Hotel and restaurant kitchens that make their own stock want a traditional copper stock pot with a lid. It simmers bones and vegetables for hours, often with wine or tomato in it. One cook lifts the lid to skim and ladle; two people carry and tip the full pot, with folded cloths in their hands. Space is short, so the lid should also serve as a shallow pan when turned over. Owners keep such a pot for decades and expect to have its worn food surface renewed.

The kitchen is wet, and the pot is washed and polished by hand. We expect to sell 300 a year, made in small batches.

The maker is a general metalware works. It has turning, milling, polishing, press work, welding, brazing, spinning, sheet rolling and hot coating in house, and buys from foundries, forges, platers, wire makers and fastener stockists.

| Need | Target or limit |
|---|---|
| Stock in use | 30 L, with at least 40 mm from its surface to the rim |
| Range ring it stands on (given) | 400 mm across |
| Height with lid | 420 mm at most |
| Width over everything | 550 mm at most |
| Mass, empty with lid | 17 kg at most |
| If one carrier lets go | the other grip takes the whole pot, full to the brim, with no lasting bend |
| Space behind each grip | 40 mm at least |
| Force to lift the lid | 40 N at most |
| Steam pressure under the lid | 0.5 kPa at most |
| Lid turned over | holds 3 L |
| Surface temperature in use | up to 220 °C |
| Food contact | Regulation (EC) 1935/2004 |
| Works cost | €650 each; €12,000 for all tooling |

The designer's answer:

**How big a pot 30 litres needs**

A pot 300 mm across, with a bore of 295 mm, needs 439 mm of depth for the stock alone, which breaks the 420 mm height limit. One that fills the 400 mm ring has 25% more surface to boil off and a heavier lid. I settle between them, at 358 mm outside and 362 mm to the rim. A closed cylinder about as tall as it is wide also takes the least sheet for its volume, which helps the cost.

With a 2.5 mm wall the bore is 353 mm. Thirty litres then stand 309 mm above the range, which leaves 53 mm to the rim. Brim full, the pot holds 35.2 L.

**The load that sizes the handles**

The empty pot comes to 15.4 kg, so brim full it weighs 50.6 kg, or 496 N. Normally two people share that. If one lets go, a single grip carries it all, so I design each body handle for 500 N upward.

**Wall and base: rolled, spun and welded**

I consider three ways to make the vessel. Deep drawing needs a large die set, which I expect to break the tooling limit. Spinning the whole pot from one disc needs a deep mandrel and anneals, and I estimate that it thins the wall by 15 to 30% just where the handles pull. A rolled wall keeps the sheet's full thickness and temper, so I roll it from a strip and close it with one upright seam.

The base is a 380 mm disc with its edge spun up and trimmed to 10 mm. Its inside corner radius is 5 mm, two sheet thicknesses, which spins in one stage and leaves no sharp corner to trap food. The last 2.5 mm of the edge is straight, so it butts squarely against the wall. A plain flat disc would put the weld in the corner, where it is hard to dress and to clean.

Both seams are TIG welded and dressed flush. The sheet is phosphorus-deoxidised copper, because copper that holds oxygen turns porous when welded.

For thickness I compare 2, 2.5 and 3 mm. Half-hard sheet yields at about 180 MPa, but retinning over a flame or boiling dry can anneal it, and soft copper yields at about 50 MPa. I estimate a bending stress of about 31 MPa in a 2.5 mm wall at the handle rivets. Bending stress goes with the inverse square of thickness, so 2 mm gives about 49 MPa and almost no margin on soft copper. At 3 mm the pot gains 2.2 kg and breaks the 17 kg limit. I take 2.5 mm.

**A food surface that can be renewed**

Bare copper is unsuitable for acid food. Stainless-clad sheet resists wear but cannot be renewed, and worn nickel plate has to be stripped and replated. Wiped tin, about 20 µm thick, can be laid on again whenever it wears. It melts at 232 °C, above the 220 °C asked for, and wiping it on does not quickly soften the half-hard wall. The tin runs over the rim and 41 mm down the outside, 10 mm past the lid's edge, because condensate lies in that gap.

**A lid that is also a pan**

A flat lid, located by a 10 mm lip inside the rim, takes less copper but holds only about 1 L when turned over. I use a cap whose skirt passes outside the rim. A 34 mm skirt gives 3.9 L when the lid is turned over; a 25 mm skirt would hold 3 L only when full to its edge.

The lid is spun from 2 mm copper in one stage and crowned by 8 mm to stiffen it. The skirt has 1.25 mm of play a side, and the rim seats in the lid's inside corner. Nothing latches it. With its handles it weighs 2.85 kg, or 28 N. Over the rim's area of 0.101 m² that is 0.28 kPa, at which steam lifts it and escapes.

Turned over, the lid stands on the crown's flat and weighs 57 N with 3 L in it. On a flat 92 mm across, 14 N down on one grip, 235 mm from the middle, would tip it, and hot food could spill on the cook. I allow for a push of 60 N and make the flat 280 mm across. The grip then lies 95 mm beyond the flat's edge, and it takes 57 × 140 / 95, about 84 N, to tip the lid. With only 1 L in it the lid weighs 38 N and tips at 38 × 140 / 95, about 56 N, which falls short of the 60 N, and less food tips it sooner still. The flat must therefore grow to about 322 mm across, where even the empty lid takes 28 × 161 / 74, about 61 N; this isn't in the model yet. When the lid is lifted with 3 L in it, I estimate that the flat sags by about 0.1 mm, so it is still stiff enough.

**Grips that clear a folded cloth**

Each body handle is a loop rising from a curved plate and leaning out 37° from upright. That leaves 46 mm behind the grip; at 25° only 30 mm would remain. The grip sits 267 mm above the range. The full pot's centre of mass is near 185 mm, so the pot hangs steadily between its carriers.

The loop's legs are 8.5 mm wide and 12.5 mm deep at their most stressed place. Each carries 250 N on a 27 mm lever there, which gives about 50 MPa. Cast leaded brass yields at about 80 MPa or more.

The lid's loops reach out and dip below the skirt, so they rise like pan handles when the lid is turned over. With 3 L in it the lid weighs 57 N, so I design each lid handle to carry 60 N alone.

Both handles are brass, CC754S, cast by lost wax. At 600 of each a year a wax die is modest tooling, and it gives loop and curved back in one piece. Bent bar brazed to a plate takes more hand work on each handle. Holes are drilled after casting. The brass stays outside the pot, away from food.

**Rivets, and how they pass the lid**

Brazing the handles on would anneal the wall beneath them. Bolts would leave threads and crevices in the food. I buy soft copper rivets, which swell to fill their holes and take the tin over their heads.

Each body handle has six 1/4 in flat-head rivets in two rows of three, 16 and 56 mm below the plate's top edge. The 500 N acts 54 mm out from the wall and tips the plate about that edge. With the upper row alone, each rivet would be pulled with 500 × 54 / 16 / 3, about 560 N, and the wall would bend at about 110 MPa, which annealed copper cannot bear. The lower row, even if it takes the whole pull, has 500 × 54 / 56 / 3, about 160 N a rivet, which brings the wall down to 31 MPa. On a 33 mm² shank that pull is 5 MPa. The upper rivets, nearer the edge, are pulled less and hold the top of the plate to the wall. Between the loop and the lower row the 5 mm plate bends at about 30 MPa, well within the brass.

Each lid handle has four 5/32 in rivets. A flat head like the body's, 2.1 mm thick, would not pass the rim in 1.25 mm of play. These heads are therefore countersunk into the skirt and stand only 0.25 mm proud. The countersinks lean 5° toward the lid's mouth, so a straight tool reaches them past the skirt's far edge.

**Order of work**

1. Roll, seam and size the wall; spin base and lid; weld on the base; try lid and pot together.
2. Drill wall and skirt through the handles, with the body handles a quarter turn from the upright seam. Countersink the skirt from inside.
3. Rivet on all the handles from inside, then fill the pot with water to check for leaks.
4. Wipe on the tin, over seams and rivet heads, then polish the outside.

**Check against the brief**

- Stock: met, 30 L with 53 mm to the rim.
- Range ring: met, 358 mm on 400 mm.
- Height and width: met, 373 mm and about 483 mm.
- Mass: met, 15.4 kg.
- Whole pot on one grip: to be tested. Retinning over a flame or boiling dry can anneal the wall under the handles; even then it has an estimated margin of 1.6, with 31 MPa against 50. Before release one grip has to hold 500 N on a pot whose wall has been annealed, with no lasting bend.
- Space behind grips: met behind the grips themselves, about 46 mm at body and lid. At the body loop's shoulders, where its sides turn down to the plate, it falls to about 35 mm.
- Lid force and steam pressure: met, 28 N and 0.28 kPa.
- Lid as a pan: met, 3.9 L. With 3 L in it, it stands on its 280 mm flat until one grip is pressed with about 84 N, and with 1 L until about 56 N; a harder push could still spill hot food on the cook. With 1 L or less it misses the 60 N I allow for, so the flat has to be widened to about 322 mm. Before release this has to be tested with 3 L of water, and with 1 L.
- 220 °C: met, but a pot left to boil dry can pass 232 °C and lose its tin.
- Renewable surface: met, by wiping on new tin.
- Food contact: to be tested on tinned samples.
- Cost: not costed. The rolled wall, single-stage spinning, wax dies and stock rivets serve it, but copper, castings, labour and tooling still have to be priced against €650 each and €12,000 for all tooling.

Another hazard stays open. The handles get hot and need cloths, which the brief gives only to the two carriers; I have to ask the buyer whether the cook who lifts the lid will use one too. When lid and body grips are in line, 37 mm separates them; turning the lid gives more room.

design.py (build123d, millimetres) builds the pieces and their assembly, and ends with product, the parts list, where each made piece names the folder of its shop programs. Its other words: bodies: what moves as one, the first standing still; joins: how the copies of a body hold; joints: a tree, each at 0 in the pose drawn; loose: taken away before the rest moves; order: each copy with the way it comes from, and how far; show: about six seconds of the product at work; set: formed after fitting; carries: the load of its use; yearly: how many are made in a year; spec: the ratings, loads, sizes and flows of such a product.

FILE: design.py
"""Tin-lined copper stock pot with a cap lid and riveted cast handles."""
from math import atan, degrees, hypot, radians, sqrt, tan

from build123d import *


# Body: a rolled wall with a plain rim, on a flat base whose edge is turned up; both of half-hard sheet
BODY_R = 179
WALL = 2.5
BODY_CORNER = 2 * WALL  # inside radius
BASE_H = BODY_CORNER + 2 * WALL
EDGE_ROUND = 0.6  # on the rim and on the skirt's edge

# Lid: a low dome with a skirt that slides over the rim
LID_T = 2  # thick enough to countersink
LID_PLAY = 1.25  # a side
LID_BORE_R = BODY_R + LID_PLAY
LID_R = LID_BORE_R + LID_T
SKIRT, SKIRT_Z = 34, 331  # depth, and height of its lower edge
CROWN = 8
LID_FLAT_R = 140  # the lid stands on this flat when it is turned over
LID_CORNER = 2 * LID_T  # inside radius
LID_TURN = -6  # it lies loose, at any angle
CORNER_Z = SKIRT - LID_T - LID_CORNER
SEAT_R = LID_CORNER - EDGE_ROUND
OVERLAP = CORNER_Z + EDGE_ROUND + sqrt(SEAT_R**2 - (SEAT_R - LID_PLAY) ** 2)  # the rim seats in the corner
BODY_H = SKIRT_Z + OVERLAP
TIN_BAND = OVERLAP + 10  # the lining runs this far down the outside; it is a coat and is not drawn
ON_POT = Pos(0, 0, SKIRT_Z) * Rot(0, 0, LID_TURN)
LIFT = 120  # the lid is free after OVERLAP and can be taken right away; its travel ends here

SIDES = (0, 180)

# Body handle: a loop that rises from a tall plate with round corners and a scalloped lower edge
PLATE_Z = 194  # height of the upper rivets
PLATE_T = 5
PLATE_END_X, PLATE_END_R, PLATE_END_ARC = 54, 16, 205
POINT_DROP = 15.5
PLATE_ROUND, PLATE_BLEND = 3.5, 4.5
BODY_RIVETS = (-18, 0, 18)  # degrees round the wall
BODY_ROWS = (0, 40)  # how far each row of rivets lies below PLATE_Z; the lower row spares a softened wall
BODY_LOOP_ROOT = (-180, 3)  # y, z
BODY_LOOP_LEAN = 37  # from upright, which leaves 46 behind the grip for a gloved hand
BODY_LOOP = [  # across, along, wide, deep: from the root to the middle of the grip
    (25.5, -6, 5, 7), (27, -3, 13, 18), (29.5, 2.5, 17, 22), (36, 14, 14, 16), (43.5, 28.5, 10, 13.5), (48.5, 43.5, 8.5, 12.5),
    (49.5, 57, 8.5, 11.5), (47.5, 69.5, 9, 11), (40.5, 80, 10.5, 11), (30, 85.5, 12.5, 12.5), (15.5, 88, 14.5, 14.5), (0, 88, 15.5, 15.5)]

# Lid handle: a loop that dips from two feet, each a lobe and a toe with a nicked waist between
FOOT_Z = 16.5  # above the skirt's edge
FOOT_T = 4
LOBE_X, LOBE_LONG, LOBE_HIGH, LOBE_ARC = 34.5, 17, 12.5, 130
TOE_X, TOE_R, TOE_ARC = 64.5, 10.5, 125
WAIST_X, WAIST = 53, 13.5
NICK, NICK_PITCH = 3, (9.5, 18)
FOOT_ROUND, FOOT_BLEND = 1.2, 1.5
LID_RIVETS = (-20.5, -12.5, 12.5, 20.5)  # degrees round the skirt
LID_LOOP_ROOT = (-184, -2)
LID_LOOP_LEAN = 118  # from upright
LID_LOOP = [  # rows as for the body's loop
    (24.5, -5, 9.5, 10), (25, 3, 9, 9.5), (29.5, 12, 8.5, 9), (35.5, 22, 8, 8.5), (37.5, 33, 8, 8.5),
    (35, 45, 8.5, 8.5), (27, 53.5, 10, 10), (14.5, 57, 12, 12), (0, 58, 13, 13)]

# Rivets of soft copper to ASME B18.1.1, as set: the shank has swollen to fill its hole, and the tail is domed in the handle's countersink
BODY_HOLE, BODY_SINK = 6.5, 12.5  # the hole is for a 1/4 in shank
BODY_DOME_D, BODY_DOME_H = 10, 4
BODY_HEAD_D, BODY_HEAD_H, BODY_HEAD_ROUND = 12.7, 2.1, 1  # flat head inside the pot
LID_HOLE, LID_SINK = 4.1, 11.5  # the hole is for a 5/32 in shank
DISH_ANGLE, DISH_STEP = 118, 0.25  # the lid handle's countersink is a shallow dish, sunk with a drill's point
LID_DOME_D, LID_DOME_H = 7, 3.5
LID_HEAD_D, SKIRT_SINK = 7.2, 6.7  # 90 degree head, and its countersink inside the skirt
SINK_LEAN = 5  # toward the lid's mouth, so that a straight countersink passes the far edge of the skirt
SINK_AXIS = Rot(180 - SINK_LEAN, 0, 0)  # from a rivet's place; its z axis points inward

UP = (Align.CENTER, Align.CENTER, Align.MIN)


def radial(angle, r, z=0):
    """A place at radius r, turned by angle from the front; its z axis points outward."""
    return Rot(0, 0, angle) * Pos(0, -r, z) * Rot(90, 0, 0)


def rivet_places(angles, r, z):
    return [radial(side + angle, r, z) for side in SIDES for angle in angles]


def body_places(r):
    """The places of the body's rivets at radius r, row by row for each handle."""
    return [radial(side + angle, r, PLATE_Z - drop) for side in SIDES for drop in BODY_ROWS for angle in BODY_RIVETS]


def loop_rows(half):
    return [(-x, *rest) for x, *rest in half] + half[-2::-1]


def loop_plane(root, lean):
    return Plane(Pos(0, *root) * Rot(90 + lean, 0, 0))


def loop(half, plane):
    """A loop that lies in plane, lofted through oval sections."""
    rows = loop_rows(half)
    path = Edge.make_spline([(x, y) for x, y, *_ in rows])
    with BuildPart() as part:
        for x, y, wide, deep in rows:
            across = Plane((x, y), x_dir=(0, 0, -1), z_dir=path.tangent_at(Vector(x, y)))
            with BuildSketch(Plane(plane.location * across.location)):
                Ellipse(deep / 2, wide / 2)
        loft()
    return part.part


def curved_plate(outline, r, thickness, rounding):
    """The outline laid on a wall of radius r, with its front edges rounded."""
    with BuildPart() as part:
        with BuildSketch(Plane.XZ):
            add(outline)
        extrude(amount=2 * r)
        Cylinder(r + thickness, r, mode=Mode.INTERSECT)
        Cylinder(r, r, mode=Mode.SUBTRACT)
        fillet(part.edges().group_by(lambda e: round(hypot(e.center().X, e.center().Y), 1))[-1], rounding)
    return part.part


def blended(plate, bow, r, blend):
    """A loop blended into its plate."""
    with BuildPart() as part:
        add(bow)
        Cylinder(r + 1, r, mode=Mode.SUBTRACT)
        add(plate)
        fillet(part.edges(Select.NEW), blend)
    return part.part


def base_inside():
    """The line that lies on the mandrel, from the middle of the base to its seam."""
    with BuildLine() as line:
        FilletPolyline((0, WALL), (BODY_R - WALL, WALL), (BODY_R - WALL, BASE_H), radius=BODY_CORNER)
    return line.wire()


def lid_inside():
    """The line that lies on the mandrel, from the middle of the dome to the skirt's edge."""
    top = SKIRT + CROWN - LID_T
    slope = 2 * degrees(atan(CROWN / (LID_BORE_R - LID_CORNER - LID_FLAT_R)))  # of the dome at its edge
    with BuildLine() as line:
        flat = Line((0, top), (LID_FLAT_R, top))
        skirt = Line((LID_BORE_R, 0), (LID_BORE_R, CORNER_Z))
        corner = JernArc(skirt @ 1, skirt % 1, LID_CORNER, 90 - slope)
        TangentArc(flat @ 1, corner @ 1, tangent=flat % 1)
    return line.wire()


def make_base():
    with BuildPart() as part:
        with BuildSketch(Plane.XZ):
            with BuildLine():
                offset(base_inside(), WALL, side=Side.RIGHT)
            make_face()
        revolve()
    return part.part


def make_body():
    with BuildPart() as part:
        with BuildSketch(Plane.XY.offset(BASE_H)):
            Circle(BODY_R)
            Circle(BODY_R - WALL, mode=Mode.SUBTRACT)
        extrude(amount=BODY_H - BASE_H)
        fillet(part.edges().group_by(Axis.Z)[-1], EDGE_ROUND)
        with Locations(body_places(BODY_R)):
            Hole(BODY_HOLE / 2, 2 * WALL)
    return part.part


def skirt_places():
    """The places of the lid's rivets inside the skirt."""
    return rivet_places(LID_RIVETS, LID_BORE_R, FOOT_Z)


def head_seat():
    """The 90 degree cone in which a lid rivet's head lies, run out past the inside of the skirt."""
    with BuildPart() as part:
        with Locations(SINK_AXIS):
            Cone(0, SKIRT_SINK, SKIRT_SINK)
    return part.part


def make_lid():
    with BuildPart() as part:
        with BuildSketch(Plane.XZ):
            with BuildLine():
                offset(lid_inside(), LID_T, side=Side.LEFT)
            make_face()
        revolve()
        fillet(part.edges().group_by(Axis.Z)[0], EDGE_ROUND)
        with Locations(skirt_places()):
            Hole(LID_HOLE / 2, 2 * LID_T)
            add(head_seat(), mode=Mode.SUBTRACT)
    return part.part


def body_handle_casting():
    with BuildSketch() as outline:
        with BuildLine():
            Line((0, PLATE_END_R), (PLATE_END_X, PLATE_END_R))
            corner = CenterArc((PLATE_END_X, 0), PLATE_END_R, 90, -90)
            end = CenterArc((PLATE_END_X, -BODY_ROWS[-1]), PLATE_END_R, 0, 90 - PLATE_END_ARC)
            Line(corner @ 1, end @ 0)
            TangentArc(end @ 1, (0, -BODY_ROWS[-1] - POINT_DROP), tangent=end % 1)
            mirror(about=Plane.YZ)
        make_face()
    plate = curved_plate(outline.sketch, BODY_R, PLATE_T, PLATE_ROUND)
    bow = loop(BODY_LOOP, loop_plane(BODY_LOOP_ROOT, BODY_LOOP_LEAN))
    return blended(plate, bow, BODY_R, PLATE_BLEND)


def make_body_handle():
    with BuildPart() as part:
        add(body_handle_casting())
        with Locations([radial(angle, BODY_R + PLATE_T, -drop) for drop in BODY_ROWS for angle in BODY_RIVETS]):
            CounterSinkHole(BODY_HOLE / 2, BODY_SINK / 2, 2 * PLATE_T, 90)
    return part.part


def lid_handle_casting():
    with BuildSketch() as outline:
        with BuildLine():
            lobe = EllipticalCenterArc((LOBE_X, 0), LOBE_LONG, LOBE_HIGH, start_angle=180, arc_size=-LOBE_ARC)
            toe = CenterArc((TOE_X, 0), TOE_R, TOE_ARC, -TOE_ARC)
            Spline(lobe @ 1, (WAIST_X, WAIST / 2), toe @ 0, tangents=(lobe % 1, toe % 0))
            mirror(about=Plane.XZ)
        make_face()
        mirror(about=Plane.YZ)
    feet = curved_plate(outline.sketch, LID_R, FOOT_T, FOOT_ROUND)
    bow = loop(LID_LOOP, loop_plane(LID_LOOP_ROOT, LID_LOOP_LEAN))
    with BuildPart() as part:
        add(blended(feet, bow, LID_R, FOOT_BLEND))
        with BuildSketch(Plane.XZ):  # a nick on each side of the waists
            with Locations((-WAIST_X, 0), (WAIST_X, 0)), GridLocations(*NICK_PITCH, 2, 2):
                Rectangle(NICK, NICK, rotation=45)
        extrude(amount=LID_R + FOOT_T, mode=Mode.SUBTRACT)
    return part.part


def make_lid_handle():
    with BuildPart() as part:
        add(lid_handle_casting())
        with Locations([radial(angle, LID_R + FOOT_T - DISH_STEP) for angle in LID_RIVETS]):
            CounterSinkHole(LID_HOLE / 2, LID_SINK / 2, 2 * FOOT_T, DISH_ANGLE)
    return part.part


def sink_depth(wide, narrow, angle):
    """How deep a countersink is where it has narrowed so far."""
    return (wide - narrow) / 2 / tan(radians(angle / 2))


def rivet_outline(face_z, hole, sink, angle, d, height):
    """Half of a rivet's shank and domed tail; z = 0 is the inside of the wall, face_z the mouth of the countersink."""
    with BuildLine() as line:
        shank = Polyline((0, 0), (hole / 2, 0), (hole / 2, face_z - sink_depth(sink, hole, angle)), (d / 2, face_z - sink_depth(sink, d, angle)))
        dome = TangentArc((0, (shank @ 1).Y + height), shank @ 1, tangent=(1, 0))
        Line(dome @ 0, shank @ 0)
    return line.edges()


def make_body_rivet():
    with BuildPart() as part:
        Cylinder(BODY_HEAD_D / 2, 2 * BODY_HEAD_H)
        fillet(part.edges().sort_by(Axis.Z)[0], BODY_HEAD_ROUND)
        with Locations((0, 0, WALL - BODY_R)):  # setting beds the head on the wall
            Cylinder(BODY_R - WALL, BODY_R, rotation=(90, 0, 0), mode=Mode.INTERSECT)
        with BuildSketch(Plane.XZ):
            make_face(rivet_outline(WALL + PLATE_T, BODY_HOLE, BODY_SINK, 90, BODY_DOME_D, BODY_DOME_H))
            Rectangle(BODY_HOLE / 2, BODY_HEAD_H, align=(Align.MIN, Align.MAX))
        revolve()
    return part.part


def make_lid_rivet():
    proud = sink_depth(LID_HEAD_D, SKIRT_SINK, 90)
    with BuildPart() as part:
        add(head_seat())  # setting beds the soft head in its seat, and the dolly keeps its face parallel to the skirt, a little proud of it
        split(bisect_by=Plane.XY.offset(-proud))
        with BuildSketch(Plane.XZ):
            make_face(rivet_outline(LID_T + FOOT_T - DISH_STEP, LID_HOLE, LID_SINK, DISH_ANGLE, LID_DOME_D, LID_DOME_H))
        revolve()
    return part.part


if __name__ == "__main__":
    body_handle, lid_handle, body_rivet, lid_rivet = make_body_handle(), make_lid_handle(), make_body_rivet(), make_lid_rivet()
    assembly = Compound(children=[
        make_base(),  # Base-1
        make_body(),  # Body-1
        *[Pos(0, 0, PLATE_Z) * Rot(0, 0, side) * body_handle for side in SIDES],  # Body handle
        *[place * body_rivet for place in body_places(BODY_R - WALL)],  # Body rivet
        ON_POT * make_lid(),  # Lid-1
        *[ON_POT * Pos(0, 0, FOOT_Z) * Rot(0, 0, side) * lid_handle for side in SIDES],  # Lid handle
        *[ON_POT * place * lid_rivet for place in skirt_places()],  # Lid rivet
    ])


def riveting(name, angles, turn):
    """The joins and the steps that rivet both handles to the body or the lid, from inside."""
    joins, steps = [], []
    for i, side in enumerate(SIDES):
        grip = f"{name} handle-{i + 1}"
        steps.append({"put": [grip], "from": list(Plane(radial(turn + side, 0)).z_dir), "travel": 30})
        for n, angle in enumerate(angles, i * len(angles) + 1):
            joins.append([f"{name} rivet-{n}", grip, "stake"])
            steps.append({"put": [f"{name} rivet-{n}"], "from": list(-Plane(radial(turn + side + angle, 0)).z_dir), "travel": 25})
    steps[-1]["then"] = "wipe tin over the inside, the rivets' heads and the edge; polish the outside"
    return joins, [{"put": [f"{name}-1"], "from": [0, 0, 1], "travel": 30}, *steps]


def grip_at(half, root, lean, place):
    return list((place * loop_plane(root, lean).location * Pos(*half[-1][:2])).position)


body_joins, body_steps = riveting("Body", len(BODY_ROWS) * BODY_RIVETS, 0)
lid_joins, lid_steps = riveting("Lid", LID_RIVETS, LID_TURN)

product = {
    "name": "Tin-lined copper stock pot with lid",
    "yearly": 300,
    # The copper is phosphorus-deoxidised (Cu-DHP)
    "pieces": {
        "Base": {"folder": "base", "material": "copper", "finish": "copper", "inside": "tin"},
        "Body": {"folder": "body", "material": "copper", "finish": "copper", "inside": "tin"},
        "Lid": {"folder": "lid", "material": "copper", "finish": "copper", "inside": "tin"},
        "Body handle": {"folder": "body_handle", "material": "brass CC754S", "finish": "brass"},
        "Lid handle": {"folder": "lid_handle", "material": "brass CC754S", "finish": "brass"},
        "Body rivet": {"bought": "flat-head copper rivet 1/4 x 9/16 in", "material": "copper", "finish": "copper", "inside": "tin", "set": True},
        "Lid rivet": {"bought": "countersunk copper rivet 5/32 x 1/2 in", "material": "copper", "finish": "copper", "inside": "tin", "set": True},
    },
    "bodies": {"pot": ["Body-1"], "lid": [step["put"][0] for step in lid_steps]},
    # The base is butt welded all round; each rivet's tail is upset over a handle, and its head clamps the wall behind it
    "joins": [["Body-1", "Base-1", "weld"], *body_joins, *lid_joins],
    "joints": [{"name": "lift", "type": "turn-slide", "on": "pot", "moves": "lid", "at": [0, 0, BODY_H], "axis": [0, 0, 1],
                "range": [0, LIFT], "loose": True}],
    "order": [{"put": ["Base-1"]}, *body_steps, {"group": "lid", "steps": lid_steps}, {"put": ["@lid"], "from": [0, 0, 1], "travel": 2 * SKIRT}],
    "show": [{"move": {"lift.slide": LIFT}, "seconds": 2}, {"move": {"lift.turn": 45}, "seconds": 1},
             {"move": {"lift.turn": 0}, "seconds": 1}, {"move": {"lift.slide": 0}, "seconds": 2}],
    "carries": [{"on": ["Base-1"], "newtons": 350}],  # full to the brim
    # One body handle lifts the whole full pot; the lid takes no part of that load
    "spec": {"size": [2 * LID_R, 482, SKIRT_Z + SKIRT + CROWN], "grams": 15400, "use": "kitchen, wet", "celsius": [5, 220],
             "loads": [{"on": "Body handle-1", "newtons": 500, "way": [0, 0, 1], "at": grip_at(BODY_LOOP, BODY_LOOP_ROOT, BODY_LOOP_LEAN, Pos(0, 0, PLATE_Z))},
                       {"on": "Lid handle-1", "newtons": 60, "way": [0, 0, 1], "at": grip_at(LID_LOOP, LID_LOOP_ROOT, LID_LOOP_LEAN, ON_POT * Pos(0, 0, FOOT_Z))}]},
}
